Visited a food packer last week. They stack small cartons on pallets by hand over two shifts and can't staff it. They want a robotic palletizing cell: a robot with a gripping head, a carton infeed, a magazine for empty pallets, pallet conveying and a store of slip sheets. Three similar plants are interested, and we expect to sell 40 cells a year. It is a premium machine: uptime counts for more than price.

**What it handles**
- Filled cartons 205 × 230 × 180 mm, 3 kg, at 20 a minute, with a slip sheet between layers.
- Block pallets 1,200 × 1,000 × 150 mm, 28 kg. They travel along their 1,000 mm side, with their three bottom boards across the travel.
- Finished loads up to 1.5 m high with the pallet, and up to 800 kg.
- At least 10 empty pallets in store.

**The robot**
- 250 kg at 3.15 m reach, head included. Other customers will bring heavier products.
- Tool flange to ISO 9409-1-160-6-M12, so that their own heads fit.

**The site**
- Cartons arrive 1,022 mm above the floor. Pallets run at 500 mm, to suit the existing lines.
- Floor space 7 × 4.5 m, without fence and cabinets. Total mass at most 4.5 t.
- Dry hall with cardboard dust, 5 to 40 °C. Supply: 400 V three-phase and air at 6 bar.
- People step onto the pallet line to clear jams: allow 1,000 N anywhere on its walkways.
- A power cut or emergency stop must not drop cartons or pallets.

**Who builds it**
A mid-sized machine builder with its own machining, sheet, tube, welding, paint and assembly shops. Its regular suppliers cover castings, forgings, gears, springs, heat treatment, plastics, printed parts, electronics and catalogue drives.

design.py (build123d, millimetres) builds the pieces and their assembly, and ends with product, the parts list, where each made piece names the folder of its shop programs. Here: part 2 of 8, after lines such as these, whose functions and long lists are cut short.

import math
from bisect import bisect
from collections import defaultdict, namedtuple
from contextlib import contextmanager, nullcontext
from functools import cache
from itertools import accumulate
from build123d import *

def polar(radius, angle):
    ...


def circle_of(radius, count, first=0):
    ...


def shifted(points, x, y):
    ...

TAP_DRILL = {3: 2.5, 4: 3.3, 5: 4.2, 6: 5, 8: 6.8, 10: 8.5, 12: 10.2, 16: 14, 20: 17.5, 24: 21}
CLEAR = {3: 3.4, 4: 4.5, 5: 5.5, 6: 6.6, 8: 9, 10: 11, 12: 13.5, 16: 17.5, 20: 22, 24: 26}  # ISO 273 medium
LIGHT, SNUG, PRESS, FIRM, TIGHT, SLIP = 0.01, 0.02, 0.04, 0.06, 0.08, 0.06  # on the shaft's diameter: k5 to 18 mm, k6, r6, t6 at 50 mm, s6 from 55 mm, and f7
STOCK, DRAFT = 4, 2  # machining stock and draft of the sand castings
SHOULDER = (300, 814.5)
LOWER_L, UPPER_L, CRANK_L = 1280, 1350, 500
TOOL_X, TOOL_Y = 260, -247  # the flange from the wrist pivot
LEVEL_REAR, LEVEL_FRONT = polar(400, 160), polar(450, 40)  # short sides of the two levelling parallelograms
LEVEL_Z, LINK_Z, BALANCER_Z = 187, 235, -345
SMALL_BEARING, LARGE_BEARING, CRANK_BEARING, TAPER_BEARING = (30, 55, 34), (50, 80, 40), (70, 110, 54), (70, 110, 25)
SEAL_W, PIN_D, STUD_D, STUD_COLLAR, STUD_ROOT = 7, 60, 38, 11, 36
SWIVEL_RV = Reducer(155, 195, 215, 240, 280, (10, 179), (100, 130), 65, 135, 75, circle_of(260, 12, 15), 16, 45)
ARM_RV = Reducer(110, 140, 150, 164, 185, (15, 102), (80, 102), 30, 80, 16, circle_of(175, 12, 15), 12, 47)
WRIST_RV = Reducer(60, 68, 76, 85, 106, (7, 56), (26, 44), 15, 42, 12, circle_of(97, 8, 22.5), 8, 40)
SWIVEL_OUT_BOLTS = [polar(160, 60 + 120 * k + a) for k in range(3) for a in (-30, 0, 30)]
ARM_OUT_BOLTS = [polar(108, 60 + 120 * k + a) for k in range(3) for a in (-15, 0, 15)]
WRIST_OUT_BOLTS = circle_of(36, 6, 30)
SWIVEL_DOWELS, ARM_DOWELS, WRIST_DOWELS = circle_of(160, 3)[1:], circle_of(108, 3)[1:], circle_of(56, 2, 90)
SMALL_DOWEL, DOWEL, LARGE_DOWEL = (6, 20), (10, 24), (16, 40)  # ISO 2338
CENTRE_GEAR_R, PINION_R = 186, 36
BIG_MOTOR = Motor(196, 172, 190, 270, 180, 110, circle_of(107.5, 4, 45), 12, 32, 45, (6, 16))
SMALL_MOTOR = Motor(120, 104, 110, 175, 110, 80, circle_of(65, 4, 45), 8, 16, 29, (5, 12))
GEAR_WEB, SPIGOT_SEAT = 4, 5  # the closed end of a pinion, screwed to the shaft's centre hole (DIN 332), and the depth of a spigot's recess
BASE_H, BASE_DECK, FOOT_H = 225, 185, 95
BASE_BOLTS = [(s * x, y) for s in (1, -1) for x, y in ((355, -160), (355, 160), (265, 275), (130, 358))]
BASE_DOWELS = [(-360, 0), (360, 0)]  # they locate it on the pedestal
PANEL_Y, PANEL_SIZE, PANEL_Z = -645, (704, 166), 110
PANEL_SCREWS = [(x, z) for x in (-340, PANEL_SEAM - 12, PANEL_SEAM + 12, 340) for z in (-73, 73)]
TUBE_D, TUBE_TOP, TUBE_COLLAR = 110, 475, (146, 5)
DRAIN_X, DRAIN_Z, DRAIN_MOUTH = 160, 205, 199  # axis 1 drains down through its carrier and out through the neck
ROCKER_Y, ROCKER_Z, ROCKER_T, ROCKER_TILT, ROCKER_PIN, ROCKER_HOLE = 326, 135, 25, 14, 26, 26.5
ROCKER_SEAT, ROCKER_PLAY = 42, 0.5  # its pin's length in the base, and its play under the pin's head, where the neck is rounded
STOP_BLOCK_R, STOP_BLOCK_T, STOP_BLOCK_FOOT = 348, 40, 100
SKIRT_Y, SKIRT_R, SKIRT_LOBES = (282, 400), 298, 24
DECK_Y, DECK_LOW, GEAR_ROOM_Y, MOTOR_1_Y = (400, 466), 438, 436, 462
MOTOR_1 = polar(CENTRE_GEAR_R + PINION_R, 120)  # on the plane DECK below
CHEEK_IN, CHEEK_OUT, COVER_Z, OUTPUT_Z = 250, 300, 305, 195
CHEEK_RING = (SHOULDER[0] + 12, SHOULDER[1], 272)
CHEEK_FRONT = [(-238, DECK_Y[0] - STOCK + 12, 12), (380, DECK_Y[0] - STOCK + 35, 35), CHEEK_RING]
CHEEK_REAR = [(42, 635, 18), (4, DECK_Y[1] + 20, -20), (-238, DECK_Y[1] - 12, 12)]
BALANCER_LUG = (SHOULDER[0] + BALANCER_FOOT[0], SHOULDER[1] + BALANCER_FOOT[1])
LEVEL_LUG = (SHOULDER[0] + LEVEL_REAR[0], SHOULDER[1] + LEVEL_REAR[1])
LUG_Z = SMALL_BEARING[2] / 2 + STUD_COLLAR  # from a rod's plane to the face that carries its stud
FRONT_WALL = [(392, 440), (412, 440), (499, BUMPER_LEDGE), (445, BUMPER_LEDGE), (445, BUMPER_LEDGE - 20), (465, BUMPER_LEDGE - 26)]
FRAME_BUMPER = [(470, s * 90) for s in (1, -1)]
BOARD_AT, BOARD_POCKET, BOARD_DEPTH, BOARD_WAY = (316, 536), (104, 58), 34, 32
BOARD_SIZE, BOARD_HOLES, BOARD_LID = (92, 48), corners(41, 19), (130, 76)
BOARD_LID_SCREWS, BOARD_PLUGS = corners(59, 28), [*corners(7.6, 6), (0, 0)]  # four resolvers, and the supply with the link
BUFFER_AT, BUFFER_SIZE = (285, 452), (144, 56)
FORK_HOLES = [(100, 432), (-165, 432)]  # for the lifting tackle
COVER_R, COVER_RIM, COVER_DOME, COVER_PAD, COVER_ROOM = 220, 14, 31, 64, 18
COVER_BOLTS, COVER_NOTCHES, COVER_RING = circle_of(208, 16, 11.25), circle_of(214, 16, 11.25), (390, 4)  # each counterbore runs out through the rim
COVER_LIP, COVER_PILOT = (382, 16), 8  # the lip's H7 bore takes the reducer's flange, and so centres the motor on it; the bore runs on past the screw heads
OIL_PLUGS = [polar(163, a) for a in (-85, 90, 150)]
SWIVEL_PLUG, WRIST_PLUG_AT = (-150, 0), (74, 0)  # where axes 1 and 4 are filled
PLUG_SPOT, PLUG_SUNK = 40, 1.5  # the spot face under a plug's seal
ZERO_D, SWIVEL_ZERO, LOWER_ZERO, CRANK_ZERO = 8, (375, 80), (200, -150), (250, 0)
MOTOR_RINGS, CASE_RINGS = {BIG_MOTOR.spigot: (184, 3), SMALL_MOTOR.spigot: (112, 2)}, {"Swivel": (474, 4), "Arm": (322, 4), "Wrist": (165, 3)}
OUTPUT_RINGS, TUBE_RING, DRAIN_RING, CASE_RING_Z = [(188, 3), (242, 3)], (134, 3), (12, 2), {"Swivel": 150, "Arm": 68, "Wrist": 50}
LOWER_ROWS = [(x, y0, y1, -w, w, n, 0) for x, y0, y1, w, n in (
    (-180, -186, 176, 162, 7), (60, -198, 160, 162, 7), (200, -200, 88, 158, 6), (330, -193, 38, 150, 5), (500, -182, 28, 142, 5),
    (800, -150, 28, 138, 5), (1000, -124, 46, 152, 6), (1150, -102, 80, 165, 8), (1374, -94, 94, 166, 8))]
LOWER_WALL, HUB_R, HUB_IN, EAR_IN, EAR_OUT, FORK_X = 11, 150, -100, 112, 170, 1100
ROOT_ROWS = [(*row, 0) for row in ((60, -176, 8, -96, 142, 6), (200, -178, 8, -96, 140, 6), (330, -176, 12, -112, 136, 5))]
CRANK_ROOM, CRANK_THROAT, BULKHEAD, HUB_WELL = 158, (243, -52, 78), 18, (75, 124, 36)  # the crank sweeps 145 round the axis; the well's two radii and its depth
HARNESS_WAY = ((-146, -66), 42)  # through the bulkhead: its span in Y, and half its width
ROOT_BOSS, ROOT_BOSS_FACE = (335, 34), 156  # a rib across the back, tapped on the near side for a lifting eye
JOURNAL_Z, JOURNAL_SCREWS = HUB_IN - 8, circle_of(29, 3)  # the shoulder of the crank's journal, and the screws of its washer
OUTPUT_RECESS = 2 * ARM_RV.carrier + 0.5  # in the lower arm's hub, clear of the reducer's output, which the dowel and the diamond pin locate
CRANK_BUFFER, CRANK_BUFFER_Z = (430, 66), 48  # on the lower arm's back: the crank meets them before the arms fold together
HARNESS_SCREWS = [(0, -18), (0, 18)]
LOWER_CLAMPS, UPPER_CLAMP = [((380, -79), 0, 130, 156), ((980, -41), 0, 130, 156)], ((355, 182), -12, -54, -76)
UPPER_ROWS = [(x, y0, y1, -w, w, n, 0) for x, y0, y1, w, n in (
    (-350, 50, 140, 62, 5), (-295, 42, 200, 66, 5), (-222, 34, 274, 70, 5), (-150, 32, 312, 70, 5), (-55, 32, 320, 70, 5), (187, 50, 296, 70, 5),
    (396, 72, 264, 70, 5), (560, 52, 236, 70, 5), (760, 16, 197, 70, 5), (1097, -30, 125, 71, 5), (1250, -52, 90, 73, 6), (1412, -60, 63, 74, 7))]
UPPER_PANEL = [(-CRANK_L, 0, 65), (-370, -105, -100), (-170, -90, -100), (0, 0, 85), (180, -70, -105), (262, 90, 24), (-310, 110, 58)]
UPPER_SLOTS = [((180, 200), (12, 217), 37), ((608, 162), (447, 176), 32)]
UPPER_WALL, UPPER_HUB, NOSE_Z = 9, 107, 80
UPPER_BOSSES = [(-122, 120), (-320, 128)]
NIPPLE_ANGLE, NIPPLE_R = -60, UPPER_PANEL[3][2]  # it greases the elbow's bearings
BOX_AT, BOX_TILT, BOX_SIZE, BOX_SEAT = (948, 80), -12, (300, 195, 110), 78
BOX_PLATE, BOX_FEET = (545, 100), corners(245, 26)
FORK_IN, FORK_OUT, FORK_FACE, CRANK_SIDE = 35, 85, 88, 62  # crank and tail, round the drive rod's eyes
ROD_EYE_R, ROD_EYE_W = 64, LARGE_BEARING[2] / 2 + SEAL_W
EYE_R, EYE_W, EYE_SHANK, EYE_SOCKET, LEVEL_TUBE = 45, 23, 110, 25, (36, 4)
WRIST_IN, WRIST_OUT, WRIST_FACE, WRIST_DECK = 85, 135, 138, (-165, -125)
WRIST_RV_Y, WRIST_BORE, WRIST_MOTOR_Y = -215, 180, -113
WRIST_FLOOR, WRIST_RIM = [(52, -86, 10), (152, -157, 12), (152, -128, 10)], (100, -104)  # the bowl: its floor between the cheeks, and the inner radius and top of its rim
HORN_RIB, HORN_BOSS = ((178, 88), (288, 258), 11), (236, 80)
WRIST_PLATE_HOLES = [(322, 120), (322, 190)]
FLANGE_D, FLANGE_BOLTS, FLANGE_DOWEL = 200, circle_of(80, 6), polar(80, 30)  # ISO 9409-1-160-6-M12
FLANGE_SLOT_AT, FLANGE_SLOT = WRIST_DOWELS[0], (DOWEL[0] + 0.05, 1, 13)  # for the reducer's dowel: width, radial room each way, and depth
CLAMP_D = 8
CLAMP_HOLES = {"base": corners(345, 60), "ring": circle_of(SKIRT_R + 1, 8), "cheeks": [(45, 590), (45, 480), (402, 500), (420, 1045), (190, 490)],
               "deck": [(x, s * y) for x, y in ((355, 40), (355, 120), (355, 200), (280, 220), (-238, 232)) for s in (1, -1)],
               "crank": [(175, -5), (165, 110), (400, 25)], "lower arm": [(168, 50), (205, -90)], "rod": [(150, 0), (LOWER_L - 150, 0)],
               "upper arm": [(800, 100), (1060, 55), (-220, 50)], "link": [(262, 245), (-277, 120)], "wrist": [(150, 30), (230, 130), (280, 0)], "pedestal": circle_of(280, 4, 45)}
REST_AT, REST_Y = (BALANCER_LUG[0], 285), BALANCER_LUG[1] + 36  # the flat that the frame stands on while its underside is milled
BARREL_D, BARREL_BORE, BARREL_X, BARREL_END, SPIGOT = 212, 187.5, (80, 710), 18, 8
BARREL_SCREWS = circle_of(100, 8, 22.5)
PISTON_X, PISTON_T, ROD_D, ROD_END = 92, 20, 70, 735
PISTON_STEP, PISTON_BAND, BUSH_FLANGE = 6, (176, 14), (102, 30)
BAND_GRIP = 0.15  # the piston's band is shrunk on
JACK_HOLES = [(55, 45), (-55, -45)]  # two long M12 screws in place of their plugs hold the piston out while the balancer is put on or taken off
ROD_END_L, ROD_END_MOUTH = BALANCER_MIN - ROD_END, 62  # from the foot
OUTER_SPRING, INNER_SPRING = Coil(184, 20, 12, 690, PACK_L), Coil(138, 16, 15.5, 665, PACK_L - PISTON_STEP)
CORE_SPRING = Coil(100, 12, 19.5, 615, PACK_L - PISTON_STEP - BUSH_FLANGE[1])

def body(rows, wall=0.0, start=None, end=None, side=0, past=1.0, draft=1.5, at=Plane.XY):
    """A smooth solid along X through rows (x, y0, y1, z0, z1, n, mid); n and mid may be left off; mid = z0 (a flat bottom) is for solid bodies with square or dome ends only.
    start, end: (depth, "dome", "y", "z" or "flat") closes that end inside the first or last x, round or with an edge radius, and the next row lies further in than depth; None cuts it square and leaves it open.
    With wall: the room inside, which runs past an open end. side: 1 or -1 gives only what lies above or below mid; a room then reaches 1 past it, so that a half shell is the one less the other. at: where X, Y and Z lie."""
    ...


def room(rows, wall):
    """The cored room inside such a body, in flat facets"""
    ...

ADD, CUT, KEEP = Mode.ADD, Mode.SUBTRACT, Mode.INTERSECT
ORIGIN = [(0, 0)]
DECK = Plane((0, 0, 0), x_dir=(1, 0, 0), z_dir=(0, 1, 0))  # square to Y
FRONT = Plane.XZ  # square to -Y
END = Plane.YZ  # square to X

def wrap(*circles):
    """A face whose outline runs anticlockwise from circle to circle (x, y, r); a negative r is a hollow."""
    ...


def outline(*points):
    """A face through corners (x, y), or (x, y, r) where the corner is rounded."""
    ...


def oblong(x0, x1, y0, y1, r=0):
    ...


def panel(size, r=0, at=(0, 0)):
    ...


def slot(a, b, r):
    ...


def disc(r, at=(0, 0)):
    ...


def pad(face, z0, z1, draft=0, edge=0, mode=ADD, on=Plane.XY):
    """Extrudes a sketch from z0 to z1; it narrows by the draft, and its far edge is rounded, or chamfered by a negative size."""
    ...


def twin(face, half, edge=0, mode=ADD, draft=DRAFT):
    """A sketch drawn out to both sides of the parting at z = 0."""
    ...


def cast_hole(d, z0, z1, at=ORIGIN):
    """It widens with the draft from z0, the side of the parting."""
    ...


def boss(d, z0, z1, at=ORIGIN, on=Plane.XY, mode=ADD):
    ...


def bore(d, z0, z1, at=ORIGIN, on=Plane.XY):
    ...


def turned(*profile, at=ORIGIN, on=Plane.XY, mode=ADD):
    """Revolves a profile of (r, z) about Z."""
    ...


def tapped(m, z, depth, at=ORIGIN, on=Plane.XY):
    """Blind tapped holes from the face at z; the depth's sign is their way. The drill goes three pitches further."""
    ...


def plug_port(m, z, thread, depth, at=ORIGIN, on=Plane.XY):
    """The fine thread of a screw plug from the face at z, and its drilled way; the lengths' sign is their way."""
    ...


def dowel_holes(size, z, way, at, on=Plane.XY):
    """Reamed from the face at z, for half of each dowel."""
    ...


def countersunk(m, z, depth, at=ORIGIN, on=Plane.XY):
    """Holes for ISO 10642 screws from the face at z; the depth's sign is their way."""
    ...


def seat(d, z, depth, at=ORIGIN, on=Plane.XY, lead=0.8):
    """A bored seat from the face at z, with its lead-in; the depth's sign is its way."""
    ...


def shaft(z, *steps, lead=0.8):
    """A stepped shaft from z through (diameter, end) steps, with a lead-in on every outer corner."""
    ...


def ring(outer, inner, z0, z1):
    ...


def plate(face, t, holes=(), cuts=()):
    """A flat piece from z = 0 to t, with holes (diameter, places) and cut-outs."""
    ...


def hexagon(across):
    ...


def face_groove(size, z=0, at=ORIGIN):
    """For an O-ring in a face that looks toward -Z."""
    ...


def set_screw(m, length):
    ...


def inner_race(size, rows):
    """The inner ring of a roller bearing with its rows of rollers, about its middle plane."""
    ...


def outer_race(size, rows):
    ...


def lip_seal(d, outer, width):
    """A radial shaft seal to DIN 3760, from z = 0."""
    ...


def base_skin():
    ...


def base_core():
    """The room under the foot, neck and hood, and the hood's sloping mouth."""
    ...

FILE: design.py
def make_base():
    with BuildPart() as part:
        add(base_skin())
        add(base_core(), mode=CUT)
        bore(64, -STOCK, 0, BASE_BOLTS + BASE_DOWELS)
        dowel_holes(LARGE_DOWEL, 0, 1, BASE_DOWELS)
        bore(CLAMP_D, 60, FOOT_H + 2, CLAMP_HOLES["base"])
        bore(420, BASE_H, BASE_H + STOCK)
        seat(TUBE_D, BASE_H, BASE_DECK - BASE_H - 5)
        bore(CLEAR[20], 150, BASE_H, SWIVEL_OUT_BOLTS)
        bore(32, 150, BASE_DECK, SWIVEL_OUT_BOLTS)
        dowel_holes(LARGE_DOWEL, BASE_H, -1, SWIVEL_DOWELS)
        bore(9, DRAIN_Z - 5, BASE_H, [(DRAIN_X, 0)])
        plug_port(10, DRAIN_MOUTH + 3, -14, DRAIN_X - DRAIN_MOUTH - 3, [(0, DRAIN_Z)], END)
        bore(ROCKER_PIN, 44 - ROCKER_Y, -ROCKER_Y, [(0, ROCKER_Z)], FRONT)
        bore(ZERO_D, FOOT_H - 20, FOOT_H, [(-SWIVEL_ZERO[1], SWIVEL_ZERO[0])])
        bore(CLEAR[24], -1, FOOT_H + 1, BASE_BOLTS)
        bore(44, FOOT_H - 2, FOOT_H + 1, BASE_BOLTS)
        bore(6, -PANEL_Y - 24, -PANEL_Y, shifted(PANEL_SCREWS, 0, PANEL_Z), FRONT)
    return part.part


@cache
def skirt_lobes(less=0):
    """The lobes carry the tapped holes of the extra stops; lower down, the draft makes them less."""
    return wrap(*[c for k in range(SKIRT_LOBES) for c in ((*polar(SKIRT_R - 11, k * 360 / SKIRT_LOBES), 25 - less), (*polar(SKIRT_R + 16, (k + 0.5) * 360 / SKIRT_LOBES), -18 - less))])


def skirt_skin():
    low, high = SKIRT_Y
    with BuildPart() as part:
        pad(skirt_lobes(), high - 2, low, 1)
        pad(disc(SWIVEL_RV.flange + 6), high - 2, high + STOCK, 5)
        turned((0, high + STOCK), (SWIVEL_RV.case - 6, high + STOCK), (SWIVEL_RV.case - 7, high - 2), (SWIVEL_RV.case - STOCK, BASE_H + SWIVEL_RV.flange_z[1] - STOCK),
               (SWIVEL_RV.flange - 4, BASE_H + SWIVEL_RV.flange_z[1] - STOCK), (SWIVEL_RV.flange - 2, low), (0, low), mode=CUT)
    return part.part


def make_stop_ring():
    low, high = SKIRT_Y
    shoulder = BASE_H + SWIVEL_RV.flange_z[1]
    with BuildPart() as part:
        add(skirt_skin())
        bore(2 * SKIRT_R + 60, high, high + STOCK)
        bore(2 * SWIVEL_RV.flange + 2, low, shoulder)
        seat(2 * SWIVEL_RV.case, shoulder, high - shoulder)
        bore(CLEAR[16], shoulder, high, SWIVEL_RV.bolts)
        bore(CLAMP_D, low, high, CLAMP_HOLES["ring"])
        for k in range(SKIRT_LOBES):
            tapped(16, SKIRT_R + 14, -20, [(0, (low + high) / 2)], Plane(Rot(0, 0, k * 360 / SKIRT_LOBES) * END.location))
    return part.part


def stop_block_blank():
    """Its foot lies on a lobe of the skirt, is keyed into the valley on either side, and passes behind the rocker"""
    half = [(SKIRT_R - 10, STOP_BLOCK_FOOT / 2), (ROCKER_Y - 7, STOP_BLOCK_FOOT / 2, 3), (ROCKER_Y - 3, 18, 2), (STOP_BLOCK_R, 18, 3)]
    return plate(outline(*half, *[(x, -y, *rest) for x, y, *rest in half[::-1]]), STOP_BLOCK_T, cuts=[skirt_lobes(0.6)])


def make_stop_block():
    with BuildPart() as part:
        add(stop_block_blank())
        bore(CLEAR[16], SKIRT_R, STOP_BLOCK_R, [(0, STOP_BLOCK_T / 2)], END)
    return part.part


def make_stop_rocker():
    """Upright about its pin; tipped, one heel lies flat on the base."""
    slope, drop = math.tan(math.radians(ROCKER_TILT)), (ROCKER_Z - FOOT_H) / math.cos(math.radians(ROCKER_TILT))
    half = [(14, 14 * slope - drop), (80, 80 * slope - drop, 4), (80, 4, 10), (32, 45, 30), (14, 228, 8)]
    return plate(outline(*half, *[(-x, *rest) for x, *rest in half[::-1]]), ROCKER_T, [(ROCKER_HOLE, ORIGIN)])


def make_rocker_pin(stock=0):
    """Hardened and tempered to 40 HRC, with a ground shank"""
    r, tip, neck, top = (ROCKER_PIN + PRESS) / 2, -ROCKER_SEAT, ROCKER_T + ROCKER_PLAY, ROCKER_T + 8
    with BuildPart() as part:
        turned((0, tip), (r - 1, tip), (r + stock, tip + 1 + stock), (r + stock, neck, ROCKER_PLAY), (r + 1, neck), (0, neck + 1))
        shaft(neck, (40, top))
    return part.part


def cheek(side):
    """The near cheek carries the balancer's foot, the far one the lower levelling rod."""
    top = [(495, 1060, 22), (*BALANCER_LUG, 42), CHEEK_RING, (60, 668, -15)] if side < 0 else [(*LEVEL_LUG, 45), (-10, 800, -45)]
    return wrap(*CHEEK_FRONT, *top, *CHEEK_REAR)


@cache
def frame_skin():
    with BuildPart() as part:
        for side in (-1, 1):
            pad(cheek(side), side * CHEEK_IN, side * CHEEK_OUT, DRAFT, 8)
            pad(disc(COVER_R + 14, SHOULDER), side * (CHEEK_OUT - 2), side * (COVER_Z + 3), 15)
            turned((0, side * CHEEK_IN), (ARM_RV.case - 8, side * CHEEK_IN), (ARM_RV.case - 6, side * (OUTPUT_Z + ARM_RV.flange_z[0] + STOCK)),
                   (COVER_LIP[0] / 2 - 6, side * (OUTPUT_Z + ARM_RV.flange_z[0] + STOCK)), (COVER_LIP[0] / 2 - 4, side * (COVER_Z + 3)), (0, side * (COVER_Z + 3)), at=[SHOULDER], mode=CUT)
        pad(outline((405, CHEEK_IN, 0), (-250, CHEEK_IN), (-250, 185, 30), (-325, 0, 300), (-250, -185, 30), (-250, -CHEEK_IN), (405, -CHEEK_IN)), DECK_Y[0] - STOCK, DECK_LOW, on=DECK)
        boss(2 * CENTRE_GEAR_R + 72, DECK_LOW, DECK_Y[1], on=DECK)
        boss(BIG_MOTOR.spigot + 26, DECK_LOW, DECK_Y[1], [MOTOR_1], DECK)
        boss(32, DECK_LOW, DECK_Y[1], shifted(BIG_MOTOR.bolts, *MOTOR_1)[2:], DECK)
        bore(TUBE_D + 16, DECK_Y[0], DECK_Y[1], on=DECK)
        bore(BIG_MOTOR.way - 12, DECK_Y[0] - STOCK, DECK_Y[1], [MOTOR_1], DECK)
        pad(outline(*FRONT_WALL), -CHEEK_IN, CHEEK_IN)
        pad(panel((230, 70), 30, (0, 515)), 400, 520, on=Plane((0, 0, 0), (0, 0, -1), (1, 0, 0)), mode=CUT)
        turned((0, DECK_Y[0] - STOCK), (CENTRE_GEAR_R + 14, DECK_Y[0] - STOCK), (CENTRE_GEAR_R + 12, GEAR_ROOM_Y - 4), (CENTRE_GEAR_R + 8, GEAR_ROOM_Y), (0, GEAR_ROOM_Y), on=DECK, mode=CUT)
        pad(disc(40, BALANCER_LUG), 2 - CHEEK_OUT, BALANCER_Z + LUG_Z - STOCK, 5)
        pad(disc(40, LEVEL_LUG), CHEEK_IN, LEVEL_Z + LUG_Z - STOCK, 5)
        cast_hole(36, -CHEEK_IN, BALANCER_Z + LUG_Z - STOCK, [BALANCER_LUG])
        bore(22, LEVEL_Z + LUG_Z - STOCK, LEVEL_Z + LUG_Z + STUD_ROOT - 2, [LEVEL_LUG])
        pad(slot(*FORK_HOLES, 26), 2 - CHEEK_OUT, -CHEEK_OUT - 7, 8, 3)
        pad(panel((BOARD_LID[0] + 8, BOARD_LID[1] + 8), 8, BOARD_AT), 2 - CHEEK_OUT, -COVER_Z - 2, 10)
        pad(slot((562, 868), (562, 896), 14), -CHEEK_OUT, 30 - CHEEK_OUT, 5, mode=CUT)
    return part.part


def foot_stud_root():
    """The balancer's stud passes right through the near cheek."""
    return -CHEEK_IN - BALANCER_Z - LUG_Z


def make_turning_frame():
    with BuildPart() as part:
        add(frame_skin())
        bore(2 * SKIRT_R + 34, DECK_Y[0] - STOCK - 1, DECK_Y[0], on=DECK)
        bore(CLAMP_D, DECK_Y[0] - STOCK, DECK_LOW, CLAMP_HOLES["deck"], DECK)
        bore(CLAMP_D, -CHEEK_OUT, CHEEK_OUT, CLAMP_HOLES["cheeks"])
        bore(100, REST_Y, REST_Y + 8, [REST_AT], DECK)
        seat(2 * SWIVEL_RV.case, DECK_Y[0], 5, on=DECK)
        tapped(16, DECK_Y[0], 28, SWIVEL_RV.bolts, DECK)
        bore(TUBE_D + 30, GEAR_ROOM_Y - 5, DECK_Y[1], on=DECK)
        pad(panel((BIG_MOTOR.flange + 4, BIG_MOTOR.flange + 4), 12, MOTOR_1), MOTOR_1_Y, DECK_Y[1] + 1, mode=CUT, on=DECK)
        seat(BIG_MOTOR.spigot, MOTOR_1_Y, -SPIGOT_SEAT, [MOTOR_1], DECK)
        bore(BIG_MOTOR.way, DECK_Y[0], MOTOR_1_Y, [MOTOR_1], DECK)
        tapped(12, MOTOR_1_Y, -16, shifted(BIG_MOTOR.bolts, *MOTOR_1), DECK)
        bore(PLUG_SPOT, DECK_Y[1] - PLUG_SUNK, DECK_Y[1], [SWIVEL_PLUG], DECK)
        plug_port(20, DECK_Y[1] - PLUG_SUNK, -16, GEAR_ROOM_Y - DECK_Y[1], [SWIVEL_PLUG], DECK)
        bore(ZERO_D, DECK_Y[0] - STOCK, DECK_LOW, [SWIVEL_ZERO], DECK)
        bore(ZERO_D, -CHEEK_OUT, -CHEEK_IN, shifted([(-LOWER_ZERO[1], LOWER_ZERO[0])], *SHOULDER))
        bore(ZERO_D, CHEEK_IN, CHEEK_OUT, shifted([(-CRANK_ZERO[0], -CRANK_ZERO[1])], *SHOULDER))
        tapped(10, FRONT_WALL[2][1], -22, FRAME_BUMPER, DECK)
        for side in (-1, 1):
            flange = side * (OUTPUT_Z + ARM_RV.flange_z[0])
            bore(2 * COVER_R + 0.6, side * COVER_Z, side * (COVER_Z + 3), [SHOULDER])
            bore(COVER_LIP[0] + 2, flange, side * COVER_Z, [SHOULDER])
            seat(2 * ARM_RV.case, flange, side * CHEEK_IN - flange, [SHOULDER])
            tapped(12, flange, -side * 14, shifted(ARM_RV.bolts, *SHOULDER))  # blind, to keep the oil in
            tapped(10, side * COVER_Z, -side * 19, shifted(COVER_BOLTS, *SHOULDER))
        for lug, face, d, depth in ((BALANCER_LUG, BALANCER_Z + LUG_Z, LARGE_BEARING[0], foot_stud_root()), (LEVEL_LUG, LEVEL_Z + LUG_Z, SMALL_BEARING[0], STUD_ROOT + 2)):
            bore(90, face - STOCK, face, [lug])
            seat(d, face, depth, [lug])
        pad(panel(BOARD_POCKET, 6, BOARD_AT), -COVER_Z - 2, BOARD_DEPTH - COVER_Z, mode=CUT)
        bore(BOARD_WAY, BOARD_DEPTH - COVER_Z, -CHEEK_IN, [BOARD_AT])
        tapped(4, -COVER_Z - 2, 10, shifted(BOARD_LID_SCREWS, *BOARD_AT))
        pad(panel(BUFFER_SIZE, BUFFER_SIZE[1] / 2 - 2, BUFFER_AT), -CHEEK_OUT, 10 - CHEEK_OUT, mode=CUT)
        tapped(24, -CHEEK_OUT - 7, 36, FORK_HOLES)
        tapped(24, -CHEEK_OUT, 32, [(164, 556)])
    return part.part


@cache
def cover_skin():
    with BuildPart() as part:
        turned((0, -STOCK), (COVER_R + STOCK, -STOCK), (COVER_R + 3, 22), (199, 24), (193, COVER_DOME - 1.5), (190, COVER_DOME), (0, COVER_DOME))
        pad(disc(COVER_LIP[0] / 2 + STOCK), -STOCK, -COVER_LIP[1] - STOCK, DRAFT)
        pad(disc(132), COVER_DOME - 2, COVER_PAD + 3, 8)
    return part.part


@cache
def cover_core():
    with BuildPart() as part:
        turned((0, -45), (ARM_RV.flange - STOCK - 1, -45), (ARM_RV.flange - STOCK + 0.5, -STOCK), (ARM_RV.flange - STOCK - 0.4, COVER_ROOM - 2), (ARM_RV.flange - STOCK - 2.5, COVER_ROOM),
               (117, COVER_ROOM), (112, COVER_ROOM + 3), (106, COVER_PAD - 31), (101, COVER_PAD - 28),
               (BIG_MOTOR.way / 2 - 5, COVER_PAD - 28), (BIG_MOTOR.way / 2 - 7, COVER_PAD + 25), (0, COVER_PAD + 25))
    return part.part


def make_gearbox_cover():
    groove = (COVER_RING[0] + COVER_RING[1]) / 2
    with BuildPart() as part:
        add(cover_skin())
        add(cover_core(), mode=CUT)
        lip, reach = COVER_LIP
        turned((0, -reach), (lip / 2, -reach), (lip / 2, 0), (COVER_R, 0), (COVER_R, COVER_PAD), (0, COVER_PAD), mode=KEEP)
        seat(2 * ARM_RV.flange, -reach, reach + COVER_PILOT)
        turned((groove - 2.5, 0), (groove + 2.5, 0), (groove + 2.5, 3.2), (groove - 2.5, 3.2), mode=CUT)
        seat(BIG_MOTOR.spigot, COVER_PAD, -SPIGOT_SEAT)
        bore(BIG_MOTOR.way, 0, COVER_PAD)
        tapped(12, COVER_PAD, -16, BIG_MOTOR.bolts)  # blind, to keep the oil in
        bore(CLEAR[10], 0, COVER_RIM, COVER_BOLTS)
        for places in (COVER_BOLTS, COVER_NOTCHES):
            bore(28, COVER_RIM, COVER_PAD, places)
        bore(PLUG_SPOT, COVER_DOME - PLUG_SUNK, COVER_DOME, OIL_PLUGS)
        bore(20, 0, COVER_DOME, OIL_PLUGS)  # M20 x 1.5
    return part.part


def clamp_screws(clamp):
    (x, y), angle, _, _ = clamp
    return [tuple((Pos(x, y) * Rot(0, 0, angle) * Pos(*p)).position)[:2] for p in HARNESS_SCREWS]


@cache
def lower_arm_skin(beam=body):
    with BuildPart() as part:
        add(beam(LOWER_ROWS, start=(180, "z"), end=(94, "z")))
        pad(disc(HUB_R + 6), HUB_IN - 20, -OUTPUT_Z - 3, 3)
        for side in (-1, 1):
            pad(disc(72, (LOWER_L, 0)), side * (EAR_IN + 20), side * (EAR_OUT + STOCK), 8)
        twin(oblong(CRANK_BUFFER[0] - 27, CRANK_BUFFER[0] + 27, 0, CRANK_BUFFER[1] + 1.6, 5), CRANK_BUFFER_Z + 27)
        for clamp in LOWER_CLAMPS:
            pad(slot(*clamp_screws(clamp), 19), clamp[3] - 14, clamp[3], 10)
        twin(wrap((*ROOT_BOSS, 24), (ROOT_BOSS[0] - 45, 8, 24), (ROOT_BOSS[0] + 45, 0, 24)), ROOT_BOSS_FACE, 5)
    return part.part


@cache
def lower_arm_core():
    """The beam's room behind its bulkhead, the crank's place at the shoulder and the gap of the elbow's fork."""
    *throat, r = CRANK_THROAT
    shoulder = wrap((-170, -190, 60), (-20, -230, 20), (20, -CRANK_ROOM - 20, -20), (0, 0, CRANK_ROOM), (*throat, -r), (330, 66, 10), (310, 200, 30), (-170, 170, 60))
    inside = wrap((124, -158, 14), (300, -230, 20), (FORK_X + 60, -230, 20), (FORK_X + 60, 150, 20), (500, 150, 20), (330, 70, -50), (*throat, r - BULKHEAD), (0, 0, -CRANK_ROOM - BULKHEAD))
    walls = [(x, y0 - LOWER_WALL, y1 + LOWER_WALL, z0 - LOWER_WALL, z1 + LOWER_WALL, *rest) for x, y0, y1, z0, z1, *rest in ROOT_ROWS]
    (front, back), half = HARNESS_WAY
    inner, outer, depth = HUB_WELL
    with BuildPart() as part:
        add(room(walls + LOWER_ROWS[4:-1], LOWER_WALL))
        pad(inside, -200, 200, mode=KEEP)
        for clamp in LOWER_CLAMPS:
            pad(slot(*clamp_screws(clamp), 17), clamp[2] + 14, clamp[2], 10, mode=CUT)
        pad(oblong(front, back, -half, half, 24), 20, CRANK_ROOM + 2 * BULKHEAD, on=END)
        pad(shoulder, 0, 200, DRAFT)
        pad(shoulder, 0, HUB_IN, DRAFT, -5)
        turned((inner - 1, HUB_IN + 5), (inner + 1, HUB_IN - depth + 8), (inner + 9, HUB_IN - depth), (outer - 14, HUB_IN - depth), (outer - 3, HUB_IN - depth + 11), (outer, HUB_IN + 5))
        pad(disc(45), HUB_IN + 5, -OUTPUT_Z - 40, 1)
        twin(oblong(FORK_X, LOWER_L + 160, -170, 170, 30), EAR_IN, -8)
        twin(disc(36, (LOWER_L, 0)), EAR_OUT + 30, draft=1)
    return part.part

def make_lower_arm():
    elbow = [(LOWER_L, 0)]
    with BuildPart() as part:
        add(lower_arm_skin())
        add(lower_arm_core(), mode=CUT)
        bore(OUTPUT_RECESS, -OUTPUT_Z - 3, -OUTPUT_Z)
        seat(CRANK_BEARING[1], -OUTPUT_Z, OUTPUT_Z + JOURNAL_Z + 1)  # the outer ring finds its own place in it, since the two reducers set the links' distance
        bore(CRANK_BEARING[1] - 10, -OUTPUT_Z, HUB_IN)
        tapped(16, -OUTPUT_Z, 32, ARM_OUT_BOLTS)
        dowel_holes(LARGE_DOWEL, -OUTPUT_Z, 1, ARM_DOWELS)
        bore(ZERO_D, -170, -130, [LOWER_ZERO])
        tapped(12, -ROOT_BOSS_FACE, 22, [ROOT_BOSS])
        tapped(10, CRANK_BUFFER[1] + 1, -19, [(CRANK_BUFFER[0], s * CRANK_BUFFER_Z) for s in (-1, 1)], DECK)
        for clamp in LOWER_CLAMPS:
            bore(CLEAR[10], *clamp[2:], clamp_screws(clamp))
        bore(CLAMP_D, -OUTPUT_Z, OUTPUT_Z, CLAMP_HOLES["lower arm"])
        for side in (-1, 1):
            bore(150, side * EAR_OUT, side * (EAR_OUT + STOCK), elbow)
            seat(80, side * EAR_OUT, -side * EAR_OUT, elbow)
    return part.part


@cache
def crank_skin():
    with BuildPart() as part:
        twin(wrap((CRANK_L, 0, 60), (270, 100, 50), (0, 0, HUB_R - 5), (215, -125, -90)), CRANK_SIDE, 10)
        pad(disc(HUB_R - 15), CRANK_SIDE - 12, OUTPUT_Z + 3, 1)
        turned((0, OUTPUT_Z + 3), (90, OUTPUT_Z + 3), (84.5, CRANK_SIDE + 10), (78.5, CRANK_SIDE + 4), (0, CRANK_SIDE + 4), mode=CUT)
        pad(disc(46), 5 - CRANK_SIDE, JOURNAL_Z - CRANK_BEARING[2] - STOCK, DRAFT)
        cast_hole(34, 0, CRANK_SIDE + 5)
        cast_hole(34, 0, JOURNAL_Z - CRANK_BEARING[2] - STOCK)
        for side in (-1, 1):
            pad(disc(48, (CRANK_L, 0)), side * (CRANK_SIDE - 2), side * (FORK_FACE + STOCK), 10)
    return part.part


@cache
def crank_core():
    """The fork's gap, open round the hub but for one rib, so that the drive rod and the harness pass."""
    with BuildPart() as part:
        twin(oblong(-200, CRANK_L + 110, -200, 210, 40), FORK_IN)
        pad(slot((270, 110), (0, 0), 14), -FORK_IN, FORK_IN, mode=CUT)
        bore(90, -FORK_IN, FORK_IN)
        twin(disc(25, (CRANK_L, 0)), FORK_FACE + 25, draft=1)
    return part.part


def make_crank():
    end, r = JOURNAL_Z - CRANK_BEARING[2] + 0.5, (CRANK_BEARING[0] + SNUG) / 2
    with BuildPart() as part:
        add(crank_skin())
        add(crank_core(), mode=CUT)
        bore(2 * HUB_R + 10, OUTPUT_Z, OUTPUT_Z + 3)
        tapped(16, OUTPUT_Z, -32, ARM_OUT_BOLTS)
        dowel_holes(LARGE_DOWEL, OUTPUT_Z, -1, ARM_DOWELS)
        turned((r, JOURNAL_Z), (r, end + 0.8), (r - 0.8, end), (0, end), (0, end - 2 * STOCK), (55, end - 2 * STOCK), (55, JOURNAL_Z), mode=CUT)
        tapped(6, end, 15, JOURNAL_SCREWS)
        fork_bores((CRANK_L, 0), FORK_FACE)
        bore(CLAMP_D, -CRANK_SIDE, CRANK_SIDE, CLAMP_HOLES["crank"])
        bore(ZERO_D, FORK_IN - 10, CRANK_SIDE, [CRANK_ZERO])
    return part.part


def make_journal_washer():
    """It holds the inner ring against the crank's shoulder"""
    return plate(disc(CRANK_BEARING[0] / 2 + 6), 6, [(CLEAR[6], JOURNAL_SCREWS)])


def fork_bores(at, face):
    """Two ears, faced and bored in line for a pin and its sleeve."""
    for side in (-1, 1):
        bore(100, side * face, side * (face + STOCK), [at])
        seat(PIN_D, side * face, -side * face, [at])


@cache
def drive_rod_skin():
    with BuildPart() as part:
        twin(outline((0, -42), (LOWER_L / 2, -53, 3000), (LOWER_L, -42), (LOWER_L, 42), (LOWER_L / 2, 53, 3000), (0, 42)), 24, 8, draft=3)
        for side in (-1, 1):
            pad(slot((130, 0), (LOWER_L - 130, 0), 28), side * 24, side * 9, 25, mode=CUT)
        for x in (0, LOWER_L):
            twin(disc(ROD_EYE_R, (x, 0)), ROD_EYE_W + 3)
            for side in (-1, 1):
                cast_hole(60, 0, side * (ROD_EYE_W + 3), [(x, 0)])
    return part.part


def make_drive_rod():
    eyes = [(0, 0), (LOWER_L, 0)]
    with BuildPart() as part:
        add(drive_rod_skin())
        for side in (-1, 1):
            bore(2 * ROD_EYE_R + 4, side * ROD_EYE_W, side * (ROD_EYE_W + 3), eyes)
        seat(LARGE_BEARING[1], -ROD_EYE_W, ROD_EYE_W + LARGE_BEARING[2] / 2, eyes)
        bore(LARGE_BEARING[1] - 10, 0, ROD_EYE_W, eyes)
        bore(CLAMP_D, -10, 10, CLAMP_HOLES["rod"])
    return part.part


def box_feet():
    turn = Pos(*BOX_AT) * Rot(0, 0, BOX_TILT)
    return [tuple((turn * Pos(*foot)).position)[:2] for foot in BOX_FEET]


@cache
def upper_arm_skin(beam=body):
    with BuildPart() as part:
        add(beam(UPPER_ROWS, end=(62, "z")))
        twin(wrap(*UPPER_PANEL), FORK_OUT, 9)
        for side in (-1, 1):
            pad(disc(72), side * (FORK_OUT - 2), side * (UPPER_HUB + STOCK), 4)
            pad(disc(46, (-CRANK_L, 0)), side * (FORK_OUT - 2), side * (FORK_FACE + STOCK), 10)
            pad(disc(50, (UPPER_L, 0)), side * 50, side * (NOSE_Z + STOCK), DRAFT)
            for at in UPPER_BOSSES:
                pad(disc(20, at), side * (FORK_OUT - 2), side * (FORK_OUT + 5), 15)
        pad(slot(*clamp_screws(UPPER_CLAMP), 19), UPPER_CLAMP[3] + 14, UPPER_CLAMP[3], 10)
        for at in box_feet():
            pad(disc(17, at), -62, -BOX_SEAT - 3, 6)
    return part.part


@cache
def upper_arm_core():
    """The beam's room, with its slots, the tail's fork, and the harness's ways in and out."""
    with BuildPart() as part:
        add(room([(-310, 44, 184, -65, 65, 5, 0), *UPPER_ROWS[2:-1], (1285, -52, 82, -73, 73, 6, 0)], UPPER_WALL))
        pad(slot(*clamp_screws(UPPER_CLAMP), 17), UPPER_CLAMP[2] - 12, UPPER_CLAMP[2], 10, mode=CUT)
        twin(outline((-120, -40, 10), (-20, -60, 10), (120, 50, 10), (235, 75, 10), (235, 130, 10), (-120, 130, 10)), 56, -5)
        twin(outline((-620, -120, 20), (-105, -120, 20), (-105, 110, 20), (-330, 110, 20), (-425, 60, 10), (-470, 150, 10), (-620, 150, 20)), FORK_IN, -4)
        twin(oblong(1120, 1225, -110, 20, 20), 32, -8)
        for a, b, r in UPPER_SLOTS:
            twin(slot(a, b, r + 3), 115)
        boss(166, -FORK_OUT, FORK_OUT, mode=CUT)
        for x, r, half in ((-CRANK_L, 25, FORK_FACE), (0, 46, UPPER_HUB), (UPPER_L, 31, NOSE_Z)):
            twin(disc(r, (x, 0)), half + 30, draft=1)
    return part.part


def make_upper_arm():
    nose = [(UPPER_L, 0)]
    with BuildPart() as part:
        add(upper_arm_skin())
        add(upper_arm_core(), mode=CUT)
        fork_bores((-CRANK_L, 0), FORK_FACE)
        bore(TAPER_BEARING[1] - 10, -UPPER_HUB, UPPER_HUB)
        bore(LARGE_BEARING[1] - 10, -NOSE_Z, NOSE_Z, nose)
        for side in (-1, 1):
            bore(150, side * UPPER_HUB, side * (UPPER_HUB + STOCK))
            seat(TAPER_BEARING[1], side * UPPER_HUB, -side * (SEAL_W + TAPER_BEARING[2]))
            bore(104, side * NOSE_Z, side * (NOSE_Z + STOCK), nose)
            seat(LARGE_BEARING[1], side * NOSE_Z, -side * (SEAL_W + LARGE_BEARING[2]), nose)
            tapped(12, side * (FORK_OUT + 5), -side * 15, UPPER_BOSSES)
        bore(CLEAR[10], *UPPER_CLAMP[2:], clamp_screws(UPPER_CLAMP))
        radial = Plane(Rot(0, 0, NIPPLE_ANGLE) * END.location)
        bore(6, NIPPLE_R - 10, NIPPLE_R + 1, on=radial)
        bore(TAP_DRILL[6], 40, NIPPLE_R, on=radial)
        bore(CLAMP_D, -FORK_OUT, FORK_OUT, CLAMP_HOLES["upper arm"])
        bore(36, -BOX_SEAT - 3, -BOX_SEAT, box_feet())
        bore(8, -BOX_SEAT, -45, box_feet())
    return part.part


@cache
def elbow_link_skin():
    """Cast on its far face; z = 0 is the middle of its bearing."""
    half = LARGE_BEARING[2] / 2
    with BuildPart() as part:
        pad(wrap((0, 0, 72), (*LEVEL_FRONT, 48), (*LEVEL_REAR, 55)), half + 9, 14 - half, 3, 6)
        pad(outline((-5, 78, 50), (235, 232, 12), (-230, 128, 12)), 14 - half, half + 9, 3, mode=CUT)
        pad(slot((250, 238), (285, 258), 19), 14 - half, half - 6, 15, mode=CUT)
        pad(slot((-300, 122), (-255, 118), 22), 14 - half, half - 6, 15, mode=CUT)
        pad(disc(58), 16 - half, -half - SEAL_W - 3, 8)
        for at in (LEVEL_FRONT, LEVEL_REAR):
            pad(disc(34, at), 16 - half, -half - 3, 8)
        cast_hole(60, half + 9, -half - SEAL_W - 3)
    return part.part


def make_elbow_link():
    half, studs = LARGE_BEARING[2] / 2, [LEVEL_FRONT, LEVEL_REAR]
    with BuildPart() as part:
        add(elbow_link_skin())
        bore(CLAMP_D, -half, half + 9, CLAMP_HOLES["link"])
        bore(120, half + SEAL_W, half + 9)
        bore(120, -half - SEAL_W - 3, -half - SEAL_W)
        seat(LARGE_BEARING[1], half + SEAL_W, -2 * half - SEAL_W)
        bore(LARGE_BEARING[1] - 10, -half - SEAL_W, 0)
        bore(72, -half - 3, -half, studs)
        seat(SMALL_BEARING[0], -half, 2 * half + 9, studs)
    return part.part


@cache
def wrist_skin():
    low, high = WRIST_DECK
    foot = [(0, 0, 52), (150, low - STOCK + 20, 20), (TOOL_X + 72, low - STOCK + 12, 12)]
    with BuildPart() as part:
        pad(wrap(*foot, (312, -116, 18), (110, -32, 40)), -WRIST_IN, -WRIST_OUT, DRAFT, 8)
        pad(wrap(*foot, (385, 20, -52), (*LEVEL_FRONT, 50), (75, 75, -45)), WRIST_IN, WRIST_OUT, DRAFT, 8)
        pad(wrap((TOOL_X, 0, 114), (135, 105, 8), (135, -105, 8)), low - STOCK, high, on=DECK)
        pad(wrap(*WRIST_FLOOR), -WRIST_IN - 2, WRIST_IN + 2)
        turned((WRIST_RIM[0], high - 2), (114, high - 2), (114, WRIST_RIM[1] - 6), (108, WRIST_RIM[1]), (WRIST_RIM[0], WRIST_RIM[1]), at=[(TOOL_X, 0)], on=DECK)
        pad(slot(*HORN_RIB), WRIST_IN + 2, WRIST_IN - 7, 20)
        pad(disc(15, HORN_BOSS), WRIST_IN + 2, WRIST_IN - 7, 20)
        pad(disc(36, LEVEL_FRONT), WRIST_OUT - 2, LEVEL_Z - LUG_Z + STOCK, 5)
        for side in (-1, 1):
            pad(disc(43), side * (WRIST_OUT - 2), side * (WRIST_FACE + STOCK), 10)
            cast_hole(46, side * WRIST_IN, side * (WRIST_FACE + STOCK))
        cast_hole(20, LEVEL_Z - LUG_Z - STUD_ROOT, LEVEL_Z - LUG_Z + STOCK, [LEVEL_FRONT])
        bore(WRIST_BORE - 12, low - STOCK, high, [(TOOL_X, 0)], DECK)
    return part.part


def make_wrist_housing():
    low, high = WRIST_DECK
    axis, face = [(TOOL_X, 0)], LEVEL_Z - LUG_Z
    with BuildPart() as part:
        add(wrist_skin())
        bore(2 * WRIST_RV.flange + 4, low - STOCK - 1, low, axis, DECK)
        seat(WRIST_BORE, low, high - low, axis, DECK)
        tapped(8, low, 18, shifted(WRIST_RV.bolts, TOOL_X, 0), DECK)
        fork_bores((0, 0), WRIST_FACE)
        bore(80, face, face + STOCK, [LEVEL_FRONT])
        seat(SMALL_BEARING[0], face, -STUD_ROOT - 2, [LEVEL_FRONT])
        bore(8, WRIST_IN, WRIST_OUT, WRIST_PLATE_HOLES)
        bore(ZERO_D, TOOL_X + 104, TOOL_X + 120, [((low + high) / 2, 0)], END)
        bore(CLAMP_D, WRIST_IN, WRIST_OUT, CLAMP_HOLES["wrist"])
    return part.part


@cache
def eye_skin():
    shank = LEVEL_TUBE[0] / 2 + 4
    with BuildPart() as part:
        twin(disc(EYE_R + 0.5), EYE_W + 3, draft=3)
        turned((0, 30), (shank - 2, 30), (shank, EYE_R + 16, 6), (shank, EYE_SHANK - 3), (shank - 1, EYE_SHANK + 3), (0, EYE_SHANK + 4), on=END)
        for side in (-1, 1):
            cast_hole(38, 0, side * (EYE_W + 3))
    return part.part


def make_rod_eye():
    """Its shank lies along X; the bearing goes in from -Z, against a shoulder."""
    with BuildPart() as part:
        add(eye_skin())
        for side in (-1, 1):
            bore(2 * EYE_R + 4, side * EYE_W, side * (EYE_W + 3))
        seat(SMALL_BEARING[1], -EYE_W, EYE_W + SMALL_BEARING[2] / 2)
        bore(SMALL_BEARING[1] - 7, 0, EYE_W)
        bore(LEVEL_TUBE[0] + 12, EYE_SHANK, EYE_SHANK + 5, on=END)
        bore(LEVEL_TUBE[0] + 0.4, EYE_SHANK - EYE_SOCKET, EYE_SHANK, on=END)
    return part.part


def make_lower_level_tube():
    return ring(LEVEL_TUBE[0], LEVEL_TUBE[0] - 2 * LEVEL_TUBE[1], EYE_SHANK - EYE_SOCKET, LOWER_L - EYE_SHANK + EYE_SOCKET)


def make_upper_level_tube():
    return ring(LEVEL_TUBE[0], LEVEL_TUBE[0] - 2 * LEVEL_TUBE[1], EYE_SHANK - EYE_SOCKET, UPPER_L - EYE_SHANK + EYE_SOCKET)


# ---------------------------------------------------------------- arm: balancer
def make_rod_end():
    """The foot's eye is welded to its face."""
    with BuildPart() as part:
        shaft(ROD_END_MOUTH, (ROD_D + 2, ROD_END_L), lead=3)
        tapped(20, ROD_END_L, -42)
    return part.part


def balancer_eye(r, root, half):
    """Its foot lies at x = root; the bearing goes in from -Z, against a shoulder."""
    with BuildPart() as part:
        pad(wrap((0, 0, r), (root, -half, 0), (root, half, 0)), -ROD_EYE_W, ROD_EYE_W)
        seat(LARGE_BEARING[1], -ROD_EYE_W, ROD_EYE_W + LARGE_BEARING[2] / 2)
        bore(LARGE_BEARING[1] - 10, 0, ROD_EYE_W)
    return part.part


def make_balancer_lug():
    return balancer_eye(56, BARREL_X[0] - BARREL_END, 72)


def make_balancer_eye():
    return balancer_eye(52, ROD_END_MOUTH, 20)


def make_balancer_stud():
    """z = 0 is the middle of its bearing. Its root is pressed through the cheek and screwed from behind; the springs bend it with at most 60 MPa"""
    d, _, width = LARGE_BEARING
    start, end = 0.5 - width / 2, LUG_Z + foot_stud_root() - 0.5
    with BuildPart() as part:
        shaft(start, (d + SNUG, width / 2), (PIN_D, LUG_Z), (d + FIRM, end))
        tapped(12, start, 26)
        tapped(12, end, -26)
    return part.part


def make_jack_plug():
    return set_screw(12, 12)


def make_balancer_head():
    face = BARREL_X[0]
    with BuildPart() as part:
        shaft(face - BARREL_END, (BARREL_D, face), (BARREL_BORE - 2, face + SPIGOT))
        bore(40, face - 4, face + SPIGOT)
        bore(12, face - BARREL_END, face + SPIGOT, JACK_HOLES)
        bore(CLEAR[6], face - BARREL_END, face, BARREL_SCREWS)
        bore(14, face - BARREL_END, face - 10, BARREL_SCREWS)
    return part.part


def make_balancer_barrel():
    with BuildPart() as part:
        add(ring(BARREL_D, BARREL_BORE, *BARREL_X))
        tapped(6, BARREL_X[0], 13, BARREL_SCREWS)
        tapped(6, BARREL_X[1], -13, BARREL_SCREWS)
    return part.part


def make_balancer_end():
    face = BARREL_X[1]
    with BuildPart() as part:
        shaft(face - SPIGOT, (BARREL_BORE - 2, face), (BARREL_D, face + BARREL_END))
        seat(ROD_D + 10, face - SPIGOT, SPIGOT + BARREL_END)
        bore(CLEAR[6], face, face + BARREL_END, BARREL_SCREWS)
        bore(14, face + 10, face + BARREL_END, BARREL_SCREWS)
    return part.part


def make_rod_bush():
    """The core spring stands on its flange; pressing it in closes its bore to size."""
    face, (flange_d, t) = BARREL_X[1] - SPIGOT, BUSH_FLANGE
    with BuildPart() as part:
        shaft(face - t, (flange_d, face), (ROD_D + 10 + TIGHT, BARREL_X[1] + BARREL_END - SEAL_W))
        seat(ROD_D + TIGHT, face - t, t + SPIGOT + BARREL_END)
    return part.part


def make_rod_wiper():
    return lip_seal(ROD_D, ROD_D + 10, SEAL_W)


def make_piston_rod():
    start = PISTON_X + PISTON_T + PISTON_STEP
    with BuildPart() as part:
        shaft(start, (ROD_D - 0.1, ROD_END), lead=2)
        tapped(20, start, 42)
        tapped(20, ROD_END, -42)
    return part.part


def make_piston():
    """Its step centres the outer spring and carries the other two, and its screw's head lies in a recess"""
    face = PISTON_X + PISTON_T
    with BuildPart() as part:
        shaft(PISTON_X, (PISTON_BAND[0] + BAND_GRIP, PISTON_X + PISTON_BAND[1]), (BARREL_BORE - 2, face), (OUTER_SPRING.outside - 2 * OUTER_SPRING.wire - 2, face + PISTON_STEP))
        bore(CLEAR[20], PISTON_X, face + PISTON_STEP)
        bore(34, PISTON_X, PISTON_X + 8)
    return part.part


def make_piston_band():
    """It guides the piston in the greased barrel"""
    with BuildPart() as part:
        shaft(PISTON_X, (BARREL_BORE - 0.4, PISTON_X + PISTON_BAND[1]))
        bore(PISTON_BAND[0], PISTON_X, PISTON_X + PISTON_BAND[1])
    return part.part


def spring(coil):
    return ring(coil.outside, coil.outside - 2 * coil.wire, 0, coil.fitted)


def make_outer_spring():
    return spring(OUTER_SPRING)


def make_inner_spring():
    return spring(INNER_SPRING)


def make_core_spring():
    return spring(CORE_SPRING)


def make_rod_stud():
    with BuildPart() as part:
        shaft(-76, (20, 0), lead=0.6)
    return part.part


# ---------------------------------------------------------------- arm: pivots
def make_small_inner_race():
    return inner_race(SMALL_BEARING, 2)


def make_small_outer_race():
    return outer_race(SMALL_BEARING, 2)


def make_large_inner_race():
    return inner_race(LARGE_BEARING, 2)


def make_large_outer_race():
    return outer_race(LARGE_BEARING, 2)


def make_crank_inner_race():
    return inner_race(CRANK_BEARING, 2)


def make_crank_outer_race():
    return outer_race(CRANK_BEARING, 2)


def make_taper_inner_race():
    return inner_race(TAPER_BEARING, 1)


def make_taper_outer_race():
    return outer_race(TAPER_BEARING, 1)


def make_pivot_seal():
    return lip_seal(PIN_D, LARGE_BEARING[1], SEAL_W)


def make_elbow_seal():
    return lip_seal(80, TAPER_BEARING[1], SEAL_W)


def make_tube_seal():
    return lip_seal(TUBE_D, TUBE_D + 30, 12)


def make_link_stud():
    """z = 0 is the middle of its bearing; the root is pressed into the link."""
    d, _, width = SMALL_BEARING
    with BuildPart() as part:
        shaft(0.5 - width / 2, (d + SNUG, width / 2), (STUD_D, LUG_Z), (d + PRESS, LUG_Z + STUD_ROOT))
        tapped(10, 0.5 - width / 2, 22)
    return part.part


def end_washer(d, t, m):
    with BuildPart() as part:
        shaft(0, (d, t), lead=0.5)
        countersunk(m, t, -t)
    return part.part


def make_small_end_washer():
    return end_washer(STUD_D, 7, 10)


def make_large_end_washer():
    return end_washer(PIN_D, 9, 12)


def pivot_cover(seat_d, spigot, d, t, hole):
    """Pressed into the eye, its rim holds the outer ring; z = 0 lies on that ring. The hole in its middle is tapped for a puller."""
    with BuildPart() as part:
        shaft(0, (seat_d + TIGHT, spigot), (d, spigot + t))
        bore(seat_d - 9, 0, spigot + t - 3)
        if hole:
            bore(6, 0, spigot + t)
    return part.part


def make_small_pivot_cover(hole=True):
    return pivot_cover(SMALL_BEARING[1], EYE_W - SMALL_BEARING[2] / 2, 66, 6, hole)


def make_large_pivot_cover(hole=True):
    return pivot_cover(LARGE_BEARING[1], SEAL_W, 88, 7, hole)


def fork_pin(grip, face, head):
    """Pressed into one ear; the sleeve in the other ear clamps the inner rings against its shoulder."""
    with BuildPart() as part:
        shaft(-grip - 50, (LARGE_BEARING[0] + SNUG, grip), (PIN_D + TIGHT, face), (head[0], face + head[1]))
        tapped(12, -grip - 50, 26)
    return part.part


def make_rod_pin():
    return fork_pin(LARGE_BEARING[2] / 2, FORK_FACE, (70, 4))


def make_wrist_pin():
    return fork_pin(NOSE_Z - SEAL_W, WRIST_FACE, (92, 8))


def make_pin_sleeve():
    with BuildPart() as part:
        shaft(0, (PIN_D - SLIP, 72))
        seat(LARGE_BEARING[0] + SLIP, 0, 52)
        bore(CLEAR[12], 52, 72)
        bore(22, 59, 72)
    return part.part


def spacer(d, end, collar, half):
    """It lies between two inner rings; its collar keeps it in the middle of the hub until the pin comes."""
    with BuildPart() as part:
        shaft(-half, (end, -10), (collar, 10), (end, half))
        seat(d + 0.5, -half, half, lead=1.5)
        seat(d + 0.5, half, -half, lead=1.5)
    return part.part


def make_wrist_spacer():
    return spacer(LARGE_BEARING[0], PIN_D, LARGE_BEARING[1] - 11, NOSE_Z - SEAL_W - LARGE_BEARING[2])


def make_elbow_spacer():
    """Faced to suit each arm, 0.05 shorter than the cones stand with no play: it sets their preload, and takes the rest of the end screw's pull"""
    return spacer(TAPER_BEARING[0], 82, TAPER_BEARING[1] - 12, UPPER_HUB - SEAL_W - TAPER_BEARING[2])


def make_grease_nipple():
    with BuildPart() as part:
        shaft(-6, (6, 0), (4.5, 7), (6.5, 11), lead=0.5)
        pad(hexagon(7), 0, 3)
    return part.part


def make_elbow_shaft():
    """Its near end carries the balancer, its far end the elbow link."""
    d, _, width = LARGE_BEARING
    near, far = BALANCER_Z - width / 2 + 0.5, LINK_Z + width / 2 - 0.5
    with BuildPart() as part:
        shaft(near, (d + SNUG, BALANCER_Z + width / 2), (PIN_D, BALANCER_Z + 40), (76, -EAR_OUT - 10), (100, -EAR_OUT), (80 + TIGHT, SEAL_W - UPPER_HUB), (TAPER_BEARING[0] + SNUG, 190), (d + SNUG, far))
        tapped(12, near, 26)
        tapped(12, far, -26)
    return part.part


def make_elbow_sleeve():
    start, end = UPPER_HUB - SEAL_W, LINK_Z - LARGE_BEARING[2] / 2
    with BuildPart() as part:
        shaft(start, (80 - SLIP, end - 12), (PIN_D, end))
        seat(TAPER_BEARING[0] + SLIP, start, 192 - start)
        bore(LARGE_BEARING[0] + 0.5, 192, end)
    return part.part


def make_cable_tube():
    """Its collar is shut in between base and reducer, and sealed there."""
    with BuildPart() as part:
        shaft(BASE_DECK, (TUBE_D - SLIP, BASE_H), (TUBE_COLLAR[0], BASE_H + TUBE_COLLAR[1]), (TUBE_D, TUBE_TOP))
        bore(TUBE_D - 16, BASE_DECK, TUBE_TOP)
    return part.part


def make_wrist_motor_flange():
    """Clamped between reducer and housing; z = 0 is the reducer's output face."""
    low, deck, top, face = WRIST_RV.flange_z[1], *[y - WRIST_RV_Y for y in (*WRIST_DECK, WRIST_MOTOR_Y)]
    with BuildPart() as part:
        shaft(low, (2 * WRIST_RV.flange, deck), (WRIST_BORE - SLIP, top - 0.5), (2 * WRIST_IN - 4, face))
        seat(2 * WRIST_RV.case, low, top - 20 - low)
        bore(SMALL_MOTOR.way, low, face)
        seat(SMALL_MOTOR.spigot, face, -SPIGOT_SEAT)
        bore(CLEAR[8], low, deck, WRIST_RV.bolts)
        tapped(8, face, -15, SMALL_MOTOR.bolts)
        plug_port(10, face, -13, top - 20 - face, [WRIST_PLUG_AT])
    return part.part


def make_tool_flange():
    t, (x, y), (width, room, depth) = WRIST_RV_Y - TOOL_Y, FLANGE_SLOT_AT, FLANGE_SLOT
    with BuildPart() as part:
        shaft(0, (FLANGE_D, t + 3))
        seat(100, 0, 8)
        seat(2 * WRIST_RV.carrier + 0.1, t + 3, -3)
        bore(24, 0, t)
        bore(CLEAR[12], 0, t, WRIST_OUT_BOLTS)
        bore(20, 0, 20, WRIST_OUT_BOLTS)
        bore(12, 0, t + 3, FLANGE_BOLTS)
        bore(DOWEL[0], 0, 12, [FLANGE_DOWEL])
        pad(slot((x, y - room), (x, y + room), width / 2), t - depth, t, mode=CUT)  # the recess centres the flange, so the dowel only clocks it
        bore(ZERO_D, FLANGE_D / 2 - 8, FLANGE_D / 2, [(0, t / 2)], END)
    return part.part


# ---------------------------------------------------------------- arm: reducers, bought as units; their spur teeth aren't drawn
def rv_levels(rv):
    """Front bearing, the two discs and rear bearing, along Z."""
    return [(round(a * rv.length), round(b * rv.length)) for a, b in ((0.19, 0.33), (0.36, 0.52), (0.54, 0.7), (0.73, 0.87))]


def rv_case(rv, name):
    """The pin ring with its bolt flange, and an O-ring's groove in its spigot."""
    levels, (inner, cord), z = rv_levels(rv), CASE_RINGS[name], CASE_RING_Z[name]
    with BuildPart() as part:
        boss(2 * rv.case - SLIP, *rv.case_z)
        boss(2 * rv.flange - SNUG, *rv.flange_z)
        bore(2 * rv.pins, *rv.case_z)
        bore(CLEAR[rv.bolt], *rv.flange_z, rv.bolts)
        add(ring(2 * rv.case, inner, z - 2 * cord / 3, z + 2 * cord / 3), mode=CUT)
        boss(round(rv.pins / 16), levels[1][0], levels[2][1], circle_of(rv.pins, rv.pin_count))
    return part.part


def rv_journal(rv):
    return round(0.88 * rv.pins)


def rv_bearing(rv):
    """One of the two preloaded angular-contact main bearings, from z = 0."""
    low, high = rv_levels(rv)[0]
    inner, outer, w = rv_journal(rv) + 0.05, rv.pins, high - low
    third = (outer - inner) / 4
    with BuildPart() as part:
        turned((inner, 0), (inner + third, 0), (inner + third, w / 4), (outer - third, w / 4), (outer - third, 0), (outer, 0), (outer, w),
               (outer - third, w), (outer - third, 0.75 * w), (inner + third, 0.75 * w), (inner + third, w), (inner, w))
    return part.part


def rv_seal(rv):
    return ring(2 * rv.pins, 2 * rv.carrier + 0.1, rv.case_z[0], rv_levels(rv)[0][0] - 1)


def rv_pillars(rv, play):
    inner, outer = rv.cranks - 0.02 * rv.pins, 0.83 * rv.pins
    return [outline((*polar(inner - play, a - 22 - play / 2), 2), (*polar(outer + play, a - 22 - play / 2), 2), (*polar(1.02 * outer + play, a), 2),
                    (*polar(outer + play, a + 22 + play / 2), 2), (*polar(inner - play, a + 22 + play / 2), 2)) for a in (60, 180, 300)]


def rv_carrier(rv, bolts, m, pin, pins, depth=0):
    """The output: two plates joined by three pillars that pass through the discs."""
    levels = rv_levels(rv)
    with BuildPart() as part:
        boss(2 * rv.carrier, 0, levels[0][0] - 1)
        boss(2 * rv_journal(rv), 0, levels[0][1])
        boss(2 * rv_journal(rv), levels[3][0], rv.length)
        for pillar in rv_pillars(rv, 0):
            pad(pillar, levels[0][1], levels[3][0])
        bore(2 * rv.hollow, 0 if rv is SWIVEL_RV else 8, rv.length)
        bore(round(rv.pins / 6), levels[0][0], rv.length, circle_of(rv.cranks, 3))
        if rv is SWIVEL_RV:
            bore(2 * rv.hollow + 12.1, rv.length - 26, rv.length - 14)
            seat(TUBE_COLLAR[0] + SLIP, 0, TUBE_COLLAR[1])
            face_groove(TUBE_RING, TUBE_COLLAR[1])
            bore(9, 0, levels[0][1], [(DRAIN_X, 0)])
            face_groove(DRAIN_RING, 0, [(DRAIN_X, 0)])
        if rv is WRIST_RV:
            bore(10, 0, 8)  # its drain, reached through the head's neck
        dowel_holes(pin, 0, 1, pins)
        if depth:
            bore(m, 0, depth, bolts)
        else:
            bore(CLEAR[m], 0, rv.length, bolts)
            bore(1.6 * m, rv.length - 18, rv.length, bolts)
            for size in OUTPUT_RINGS:
                face_groove(size)
    return part.part

def rv_disc(rv):
    """A cycloid disc with one lobe fewer than the ring has pins, from z = 0."""
    low, high = rv_levels(rv)[1]
    throw, reach = rv.pins / 90, rv.pins - round(rv.pins / 16) / 2 - 0.3
    count = 4 * (rv.pin_count - 1)
    wave = [polar(reach - throw * (1 - (0, 1, 0, -1)[k % 4]), (k % count - 1) * 360 / count) for k in range(count + 1)]
    with BuildPart() as part:
        pad(Face(Wire([Edge.make_three_point_arc(*wave[k:k + 3]) for k in range(0, count, 2)])), 0, high - low)
        bore(2 * rv.hollow + 4, 0, high - low)
        bore(round(rv.pins / 4), 0, high - low, circle_of(rv.cranks, 3))
        for pillar in rv_pillars(rv, 2):
            pad(pillar, 0, high - low, mode=CUT)
    return part.part


def rv_gear_z(rv):
    return rv.length + rv.length // 55, rv.length + round(0.12 * rv.length) + 1
